# Busbar standoff insulator, supplied with its fasteners

**Who needs it and why**
- Panel builders need a rigid support that carries a live busbar above the earthed mounting plate of a low-voltage cabinet and insulates one from the other.
- Each bar has at least two supports. Fitters want the fasteners to arrive already in place.

**Volume and price**
- 300,000 a year.
- A cheap product, bought by the box.

**What it fits**
- Bar seat 40 ±0.5 mm above the plate, level with the supports already in the cabinets.
- Bar and plate have 9 mm holes for M8 fasteners.
- Bars are 30 mm wide and up to 5 mm thick; the plate is 1.5 to 3 mm thick.
- Some customers fit 10 mm bars. They may buy other fasteners, but not another support.
- The fitter can reach both sides of the plate.

**Size and mass**
- Within a 50 mm circle on the plate.
- At most 150 g with fasteners.

**Electrical**
- 1,000 V at 50 Hz; 12 kV impulse.
- Clearance at least 14 mm. Creepage at least 30 mm, because the cabinets gather dust.

**Loads**
- Fasteners are tightened to between 10 and 15 N m. Nothing may turn or pull out in the support.
- The fitter must be able to hold the support still with a standard spanner.
- Short circuit: 52 kA peak, bars 125 mm apart, a support every 300 mm. The support must not break and the bar must stay fixed.

**Environment**
- Dry and indoors, -40 to +60 °C.
- Self-extinguishing, UL 94 V-0.

---

## What a short circuit does to a 40 mm post

The fault force sets the strength. Between two bars it is 2×10⁻⁷ × 52,000² / 0.125 × 0.3 = 1.3 kN per support, sideways. It acts at mid-thickness of the bar. With a 10 mm bar that is about 45 mm above the plate, so the foot sees 1.3 × 45.2 = 59 N m.

The other load is the fitter's. At 15 N m an M8 bolt pulls 15 / (0.2 × 0.008) = 9.4 kN; at 10 N m it pulls 6.3 kN.

The voltage is easier. The 40 mm height already exceeds the 14 mm clearance, so the care goes into the solid insulation between the two fixings.

## Two fixings that never meet

| Option | At the brief's limits | Result |
|---|---|---|
| One bolt right through | Connects the live bar to the earthed plate | Fails |
| M8 threads in the moulded body | Even with 13 mm of thread engaged, 9.4 kN on half the thread cylinder, π × 8 × 13 / 2 = 163 mm², is 58 MPa in shear | Too much for a moulded compound |
| Moulded-in studs with nuts | A 10 mm bar, washers and nut need about 20 mm of stud on every support; the bar must be lifted clear of it | Works, but awkward |
| Blind metal inserts with bolts | Bolt length follows the bar; the bar slides out once the bolt is removed | Chosen |

The inserts are closed at the inner end. Compound cannot enter the thread during moulding, and an overlong bolt meets metal before it reaches the insulation.

## Sharing 40 mm between thread and insulation

The bolts are supplied run home with no bar, so the thread must take the whole bolt. An M8 × 16 under 3 mm of flattened washers enters 13 mm. I give it 13.5 mm of thread, 1.9 mm of run-out and a 1.2 mm floor, which makes an insert 16.6 mm long. Two of these leave a 7 mm web. At 12 kV the web sees 12 / 7 = 1.7 kV/mm, against 10 kV/mm or more for the compound.

An M8 × 20 would enter 17 mm. Each insert would then be 20.6 mm long, and two would not fit in the height. An M8 × 12 would enter only 4 mm through a 5 mm bar. The 16 mm bolt enters 8 mm, one diameter. For a 10 mm bar the customer buys an M8 × 25, which enters 12 mm.

## Clamping metal to metal

Each insert stands 0.1 mm proud of the end face, so bar and plate seat on brass and the clamp force stays out of the compound. If the insert sat below the face, tightening would try to jack it out. The mouth is 13 mm across; on a 9 mm hole it offers 69 mm², so 9.4 kN gives 136 MPa. Brass yields at about 170 MPa.

Knurled bands stop the insert turning. Three bands, 13.8 mm across and 3.5 mm long, have 455 mm² of surface. If they took all 15 N m, the shear would be 15,000 / 6.9 / 455 = 4.8 MPa. Three grooves resist pull-out.

## A thick barrel and a collar to hold

The barrel is 34 mm across at the ends. Just above the rounded rim, the ring round the insert has a section modulus of about 3,750 mm³, so 59 N m gives 16 MPa. I work to about 30 MPa in tension for the compound. A 24 mm barrel would have 1,210 mm³ and reach 49 MPa.

The surface path over the collar is about 47 mm, so no sheds are needed. The collar carries two opposed flats for a 41 mm open spanner. They are 40.5 mm apart at the widest edge and about 40 mm at the other. Their rounded corners reach 42.4 mm across, so the spanner catches. A full hexagon would accept a spanner from more sides, but its corners would reach nearly 47 mm and take more compound.

## Body compound

| Material | Case |
|---|---|
| Glass-filled nylon, injection moulded | Quick, but 10 mm walls sink and form voids, and it creeps under load |
| Porcelain | Good insulation, but brittle, and the inserts must be cemented in |
| Glass-filled polyester (BMC) | Takes thick sections, stays stiff when warm, and can be filled to resist tracking and flame: chosen |

## Pieces and how they are made

| Piece | Count | Material | Process | What it asks of the shape |
|---|---|---|---|---|
| Body | 1 | BMC | Compression moulded over both inserts | Pull along the axis, 1.5° draft, parting at the collar's widest edge, no undercuts outside |
| Insert | 2 | Brass C360 | Turned from bar in one set-up; mouth grit-blasted after moulding | Grooves one blade wide, run-out past the thread |
| Bolt M8 × 16, class 8.8 | 2 | Zinc-plated steel | Bought | – |
| Spring washer, DIN 7980 | 2 | Zinc-plated spring steel | Bought | A flat washer under it |
| Flat washer, 8.4 × 16 × 1 | 2 | Zinc-plated steel | Bought | – |

At 300,000 a year, a mould and a bar lathe suit these shapes, and standard fasteners keep the price down. The bolt has a cross recess for running it in and a 12 mm hexagon for the final torque. At 9.4 kN its 36.6 mm² carries 257 MPa, well below the 640 MPa yield of class 8.8.

## Order of assembly

1. Screw each insert tight onto a threaded carrier pin. The pin's shoulder seals the mouth and sets the stand-out.
2. Put the pins in the mould halves, add the charge, close and cure.
3. Eject, unscrew the pins and trim the flash.
4. Plug the threads, mask the end faces, grit-blast both mouths and blow them clean.
5. Put a spring washer, then a flat washer, on each bolt, and run one bolt into each end.

## Check against the brief

| Target | Verdict |
|---|---|
| 300,000 a year | Processes chosen for it; output to be tested |
| Cheap | Not costed |
| Seat height 40 ±0.5 mm | Met at the nominal 40.2 mm over the inserts; the mould may add no more than 0.3 mm |
| 9 mm holes, M8 | Met |
| Bars to 5 mm, plate 1.5 to 3 mm | Met: bolt enters 8 mm through the bar, 10 to 11.5 mm through the plate |
| 10 mm bar on the same support | Met with an M8 × 25 |
| Fasteners supplied in place | Met: 0.5 mm of thread left beyond the tip |
| Within a 50 mm circle | Met: 42.4 mm over the flats' corners |
| At most 150 g | Met: body 67, inserts 27, bolt sets 24, total 118 g |
| 1,000 V and 12 kV | To be tested; 1.7 kV/mm in the web |
| Clearance 14 mm, creepage 30 mm | Met: 40 mm and about 47 mm |
| 10 to 15 N m without turning or pulling out | To be tested; 4.8 MPa at the knurls |
| Held by a standard spanner | Met: 41 mm |
| Short circuit | Missed at 10 N m, where the bar can slip and the post tilt; at 15 N m the post can still tilt, so to be tested with a wider mouth |
| -40 to +60 °C, V-0 | To be tested on the chosen compound |

The short circuit is the weak spot. With a friction coefficient of 0.15, a 15 N m joint holds 1.4 kN against 1.3 kN. At 10 N m it holds 0.9 kN, so the bar can slip until the bolt meets the side of its hole. I therefore specify 15 N m at both ends for bars exposed to this fault. That doesn't cure the miss, since the brief lets a fitter stop at 10 N m. So the mouths of both inserts are grit-blasted, after moulding because the carrier pins need them smooth for a seal. They must reach a friction coefficient of at least 1.3 / 6.3 = 0.21 on bar and plate. No sum shows that they do, so the target stays missed. Before release, they must be tested for slip at 10 N m and for crushing at 15 N m, as blasting leaves less brass to bear the clamp force.

The proud mouth also makes a narrow foot. The clamp could resist 9.4 × 6.5 = 61 N m, barely above the 59 N m applied, if all its force stood on the mouth's edge, but the brass there yields first. At 10 N m it resists at most 6.3 × 6.5 = 41 N m. In a full fault the post can therefore tilt by up to 0.1 / (14.1 − 6.5) = 0.013 rad, about 0.8°, before the end face lands on the plate. That stays open. Before release the inserts need a flange at the mouth, well over 2 × 59 / 6.3 = 19 mm across, which still keeps the clamp force out of the compound. Crushed brass slackens the bolt, so the short-circuit test must also show that the plate bolt still clamps afterwards.

design.py (build123d, millimetres) builds the pieces and their assembly, and ends with product, the parts list, where each made piece names the folder of its shop programs. Its other words: bodies: what moves as one, the first standing still; joins: how the copies of a body hold; joints: a tree, each at 0 in the pose drawn; holds_by: the pair that keeps a setting, or hand, or load; stops: copies that meet at the end of a range; order: each copy with the way it comes from, and how far; show: about six seconds of the product at work; stands: false if it is held, hung or bolted down; mounted: what a wall, door or bench holds; comes_out: pulls right out; part_of: the larger machine; yearly: how many are made in a year; spec: the ratings, loads, sizes and flows of such a product; tools: tool points with their payload.

FILE: design.py
"""Busbar standoff insulator, 40 high, M8, 1000 V, with a bolt and two washers at each end."""
from math import radians, tan

from build123d import *


# Body
HEIGHT = 40
END_D, END_DRAFT = 34, 1.5
RIM_R, ROOT_R = 3, 1
COLLAR_D, COLLAR_W, COLLAR_DRAFT, COLLAR_CHAMFER = 40.5, 9.5, 1.5, 0.3  # widest at the parting line
FLAT_L = 13.5  # two flats that touch the collar's circle, for an open spanner of 41 (ISO 691)
FLANK_FOOT_ANGLE = 28  # from the middle of a flat to where its flank meets the round
FLAT_CORNER_R, FLANK_BLEND_R = 2, 8

# Bar seat and plate seat: thread ISO 261 M8 x 1.25
THREAD_D, PITCH, CORE_D = 8, 1.25, 6.8

# Insert: blind; its mouth stands proud, so that the bolt clamps metal to metal and cannot jack it out
STAND_OUT, WEB = 0.1, 7  # the web is the solid insulation between the two
MOUTH_Z = HEIGHT / 2 + STAND_OUT
INSERT_L = MOUTH_Z - WEB / 2
INSERT_D, INSERT_END_R = 13.8, 1
NECK_D, NECK_L = 13, 1.5
BANDS, BAND_L = 3, 3.5  # diamond knurled on the lathe, drawn plain
GROOVE_D, GROOVE_W = 11.6, 1
GROOVE_ENDS = [NECK_L + (k + 1) * (BAND_L + GROOVE_W) for k in range(BANDS)]
THREAD_DEPTH = 13.5  # the bolt seats on its washers even without a bar
FLOOR_T = 1.2  # bears the moulding pressure
DRILL_DEPTH = INSERT_L - FLOOR_T

# Bolt: indented small hexagon head with cross recess ISO 4757 H3
BOLT_L = 16  # enters by 8 through both washers and a bar of 30 x 5; a bar of 10 takes an M8 x 25
BOLT_POINT = 0.6
HEAD_AF, HEAD_H, HEAD_CORNER_D = 12, 5.3, 13.6
HEAD_TOP_D, HEAD_TOP_ROUND, HEAD_UNDER_R = 11.5, 3, 1
DISH_D, DISH_DEPTH, DISH_BLEND_R = 10.2, 0.5, 0.5
CROSS_SPAN, CROSS_ARM_W, CROSS_CORE_D, CROSS_CORNER_R = 7.8, 1.2, 3.2, 1
CROSS_DEPTH, CROSS_FLOOR_D = 4.2, 2.4

# Washers
WASHER_D, WASHER_T = 16, 1
WASHER_BORE = 8.4  # ISO 273 fine
SPRING_D, SPRING_T, SPRING_EDGE_R = 12.7, 2, 0.7  # DIN 7980: 4 high when free, pressed flat here
SPRING_BORE, SPLIT_W, SPLIT_ANGLE = 8.1, 0.4, 30

BODY_TURN, BOLT_TURN, SPLIT_TURN = -49, 17, -25

CLAMP_GAP = 7  # how far a bolt is backed off; it clamps a bar or plate of up to 5
HEAD_SEAT = WASHER_T + SPRING_T
BOLT_ENTRY = BOLT_L - HEAD_SEAT
DOWN = (Align.CENTER, Align.CENTER, Align.MAX)
MOUTHS = [Rot(0, flip, 0) * Pos(0, 0, MOUTH_Z) for flip in (0, 180)]  # the far end has a like bolt set


def insert_blank():
    """The insert's outside, mouth at z = 0: knurled bands stop it turning, grooves stop it pulling out."""
    with BuildPart() as blank:
        Cylinder(NECK_D / 2, NECK_L, align=DOWN)
        with Locations((0, 0, -NECK_L)):
            Cylinder(INSERT_D / 2, INSERT_L - NECK_L, align=DOWN)
        fillet(blank.edges().sort_by(Axis.Z)[0], INSERT_END_R)  # eases the field in the web
        with BuildSketch(*[Plane.XY.offset(-end) for end in GROOVE_ENDS]):
            Circle(INSERT_D / 2)
            Circle(GROOVE_D / 2, mode=Mode.SUBTRACT)
        extrude(amount=GROOVE_W, mode=Mode.SUBTRACT)
    return blank.part


def make_insert():
    with BuildPart() as insert:
        add(insert_blank())
        Hole(CORE_D / 2, DRILL_DEPTH)
        Hole(THREAD_D / 2, THREAD_DEPTH)
    return insert.part


def body_blank():
    """The body's outside, about its middle: a round collar with two raised flats, between two tapered ends."""
    r = COLLAR_D / 2
    collar_face = Plane.XY.offset(COLLAR_W / 2)
    flank_foot = Vector(0, r).rotate(Axis.Z, -FLANK_FOOT_ANGLE)
    waist_r = END_D / 2 + HEIGHT / 2 * tan(radians(END_DRAFT))
    with BuildPart() as blank:
        with BuildSketch(collar_face) as collar:
            with BuildLine():
                Polyline((0, r), (FLAT_L / 2, r), flank_foot)
                RadiusArc(flank_foot, (r, 0), r)
                mirror(about=Plane.XZ)
                mirror(about=Plane.YZ)
            make_face()
            for x, radius in ((FLAT_L / 2, FLAT_CORNER_R), (flank_foot.X, FLANK_BLEND_R)):
                fillet([v for v in collar.vertices() if abs(abs(v.X) - x) < 0.01], radius)
        extrude(amount=COLLAR_W, dir=(0, 0, -1))
        draft(blank.faces().filter_by(Plane.XY, reverse=True), collar_face, -COLLAR_DRAFT)
        chamfer(blank.faces().filter_by(Plane.XY).edges(), COLLAR_CHAMFER)
        with BuildSketch(Plane.XZ) as barrel:
            Polygon((0, 0), (waist_r, 0), (END_D / 2, HEIGHT / 2), (0, HEIGHT / 2), align=None)
            fillet(barrel.vertices().group_by(Axis.X)[1], RIM_R)
            mirror(about=Plane.XZ)
        revolve()
        fillet(blank.edges(Select.NEW), ROOT_R)
    return blank.part


def make_body():
    with BuildPart() as body:
        add(body_blank())
        add([end * insert_blank() for end in MOUTHS], mode=Mode.SUBTRACT)
    return body.part


def cross_recess():
    """Four arms that narrow to the floor; the mouth is at z = 0."""
    with BuildPart() as recess:
        with BuildSketch() as cross:
            root = Vector(CROSS_CORE_D / 2, 0).rotate(Axis.Z, 45)
            arm = [Vector(CROSS_SPAN / 2, -CROSS_ARM_W / 2), Vector(CROSS_SPAN / 2, CROSS_ARM_W / 2), root]
            Polygon(*[p.rotate(Axis.Z, 90 * k) for k in range(4) for p in arm], align=None)
            fillet(cross.vertices().sort_by_distance((0, 0, 0))[:4], CROSS_CORNER_R)
        extrude(amount=-CROSS_DEPTH)
        Cone(CROSS_FLOOR_D / 2, CROSS_SPAN / 2, CROSS_DEPTH, align=DOWN, mode=Mode.INTERSECT)
    return recess.part


def make_bolt():
    shoulder = (HEAD_CORNER_D / 2, HEAD_H - HEAD_TOP_ROUND)
    rim = (HEAD_TOP_D / 2, HEAD_H)
    dish_z = HEAD_H - DISH_DEPTH
    with BuildPart() as bolt:
        with BuildSketch(Plane.XZ) as head:
            with BuildLine():
                Polyline(rim, (DISH_D / 2, HEAD_H), (DISH_D / 2 - DISH_DEPTH, dish_z), (0, dish_z),
                         (0, 0), (HEAD_CORNER_D / 2, 0), shoulder)
                TangentArc(shoulder, rim, tangent=(0, 1))
            make_face()
            fillet(head.vertices().group_by(Axis.Y)[0].sort_by(Axis.X)[-1], HEAD_UNDER_R)
            fillet(head.vertices().sort_by(Axis.X)[2:4], DISH_BLEND_R)  # the dish's foot and lip
        revolve()
        with BuildSketch():
            RegularPolygon(HEAD_AF / 2, 6, major_radius=False)
        extrude(amount=HEAD_H, mode=Mode.INTERSECT)
        Cylinder(THREAD_D / 2, BOLT_L, align=DOWN)
        chamfer(bolt.edges().sort_by(Axis.Z)[0], BOLT_POINT)
        add(Pos(0, 0, dish_z) * cross_recess(), mode=Mode.SUBTRACT)
    return bolt.part


def make_flat_washer():
    with BuildPart() as washer:
        with BuildSketch():
            Circle(WASHER_D / 2)
            Circle(WASHER_BORE / 2, mode=Mode.SUBTRACT)
        extrude(amount=WASHER_T)
    return washer.part


def make_spring_washer():
    with BuildPart() as washer:
        with BuildSketch(Plane.XZ) as section:
            with Locations((SPRING_BORE / 2, 0)):
                Rectangle((SPRING_D - SPRING_BORE) / 2, SPRING_T, align=Align.MIN)
            fillet(section.vertices().group_by(Axis.X)[-1], SPRING_EDGE_R)
        revolve()
        with Locations(Pos(SPRING_D / 2, 0, SPRING_T / 2) * Rot(SPLIT_ANGLE, 0, 0)):
            Box(SPRING_D / 2, SPLIT_W, 2 * SPRING_T, mode=Mode.SUBTRACT)
    return washer.part


if __name__ == "__main__":
    body, insert, bolt = make_body(), make_insert(), make_bolt()
    flat_washer, spring_washer = make_flat_washer(), make_spring_washer()
    lying = Pos(0, 0, COLLAR_D / 2) * Rot(90, 0, 0)
    ends = [lying * end for end in MOUTHS]
    assembly = Compound(children=[
        lying * Rot(0, 0, BODY_TURN) * body,  # Body-1
        *[end * insert for end in ends],  # Insert
        *[end * flat_washer for end in ends],  # Flat washer
        *[end * Pos(0, 0, WASHER_T) * Rot(0, 0, SPLIT_TURN) * spring_washer for end in ends],  # Spring washer
        *[end * Pos(0, 0, HEAD_SEAT) * Rot(0, 0, BOLT_TURN) * bolt for end in ends],  # Bolt
    ])

BOLT_SETS = [(1, "bar bolt", -1), (2, "plate bolt", 1)]  # copy, name, side along y
product = {
    "name": "Busbar standoff insulator 40 mm, M8, with bolts",
    "yearly": 300000,
    "pieces": {
        "Body": {"folder": "body", "material": "BMC", "finish": "#b0101e plastic"},
        "Insert": {"folder": "insert", "material": "brass C360", "finish": "brass"},
        "Flat washer": {"bought": f"plain washer M8, thin, {WASHER_BORE} x {WASHER_D} x {WASHER_T}, 200 HV, zinc plated",
                        "material": "zinc steel", "finish": "zinc steel", "grams": 1.1},
        "Spring washer": {"bought": "spring lock washer M8, DIN 7980, square section, 8.1 x 12.7 x 2",
                          "material": "spring steel", "finish": "zinc steel", "grams": 1},
        "Bolt": {"bought": f"cross-recessed indented hexagon bolt M8 x {BOLT_L}, class 8.8, zinc plated",
                 "material": "zinc steel", "finish": "zinc steel", "grams": 9.7,
                 "threads": [{"male": True, "d": THREAD_D, "pitch": PITCH, "from": [0, 0, 0], "to": [0, 0, -BOLT_L]}]},
    },
    # The washers lie loose on the shank and need not turn with it; the split one springs open when slack
    "bodies": {"insulator": ["Body-1", "Insert-1", "Insert-2"],
               **{name: [f"Bolt-{n}", f"Spring washer-{n}", f"Flat washer-{n}"] for n, name, _ in BOLT_SETS}},
    "joins": [["Body-1", "Insert-1", "overmould"], ["Body-1", "Insert-2", "overmould"]],
    "joints": [{"name": name, "type": "screw", "on": "insulator", "moves": name,
                "at": [0, side * MOUTH_Z, COLLAR_D / 2], "axis": [0, side, 0], "pitch": PITCH,
                "range": [0, 360 * BOLT_ENTRY / PITCH], "comes_out": True,
                # Friction under preload holds it; in service the bar or plate lies between these two
                "holds_by": [f"Flat washer-{n}", f"Insert-{n}"]} for n, name, side in BOLT_SETS],
    "stops": [{"joint": name, "at": 0, "between": [f"Flat washer-{n}", f"Insert-{n}"]} for n, name, _ in BOLT_SETS],
    "order": [
        {"put": ["Insert-1", "Insert-2"]},
        {"put": ["Body-1"], "from": [0, -1, 0], "travel": HEIGHT},
        *[step for n, name, side in BOLT_SETS for step in (
            {"group": name, "steps": [
                {"put": [f"Bolt-{n}"]},
                {"put": [f"Spring washer-{n}"], "from": [0, -side, 0], "travel": BOLT_L + 1},
                {"put": [f"Flat washer-{n}"], "from": [0, -side, 0], "travel": BOLT_L}]},
            {"put": [f"@{name}"], "from": [0, side, 0], "travel": BOLT_L})],
    ],
    "show": [{"move": {name: turn}, "seconds": 1.5} for _, name, _ in BOLT_SETS for turn in (360 * CLAMP_GAP / PITCH, 0)],
    "stands": False,
    # Bolt-2 draws the far mouth onto the plate; the end face round it bears only under a side load
    "mounted": ["Body-1", "Insert-2"],
    "part_of": "busbar system of a low-voltage cabinet",
    "spec": {
        "volts": 1000, "amps": 475, "hz": 50, "ka": 25, "bil_kv": 12,  # amps and the assumed ka are the bar's
        "grams": 118,  # with both bolt sets
        "size": [COLLAR_D, 2 * (MOUTH_Z + HEAD_SEAT + HEAD_H), COLLAR_D],
        "mates": [["Insert-1", "M8"], ["Insert-2", "M8"]],
        # The bar bolt and the bar come off first
        "swap": {"pull": [0, -1, 0], "grip": "Body-1", "release": "plate bolt", "live": False, "tools": True},
        # The bar's short-circuit force: 52 kA peak, bars 125 apart, a support every 300; then the bolts' torque.
        "loads": [{"on": "Insert-1", "newtons": 1300, "way": [1, 0, 0], "at": [0, -MOUTH_Z, COLLAR_D / 2]},
                  *[{"joint": name, "newton_metres": 15} for _, name, _ in BOLT_SETS]],
    },
}
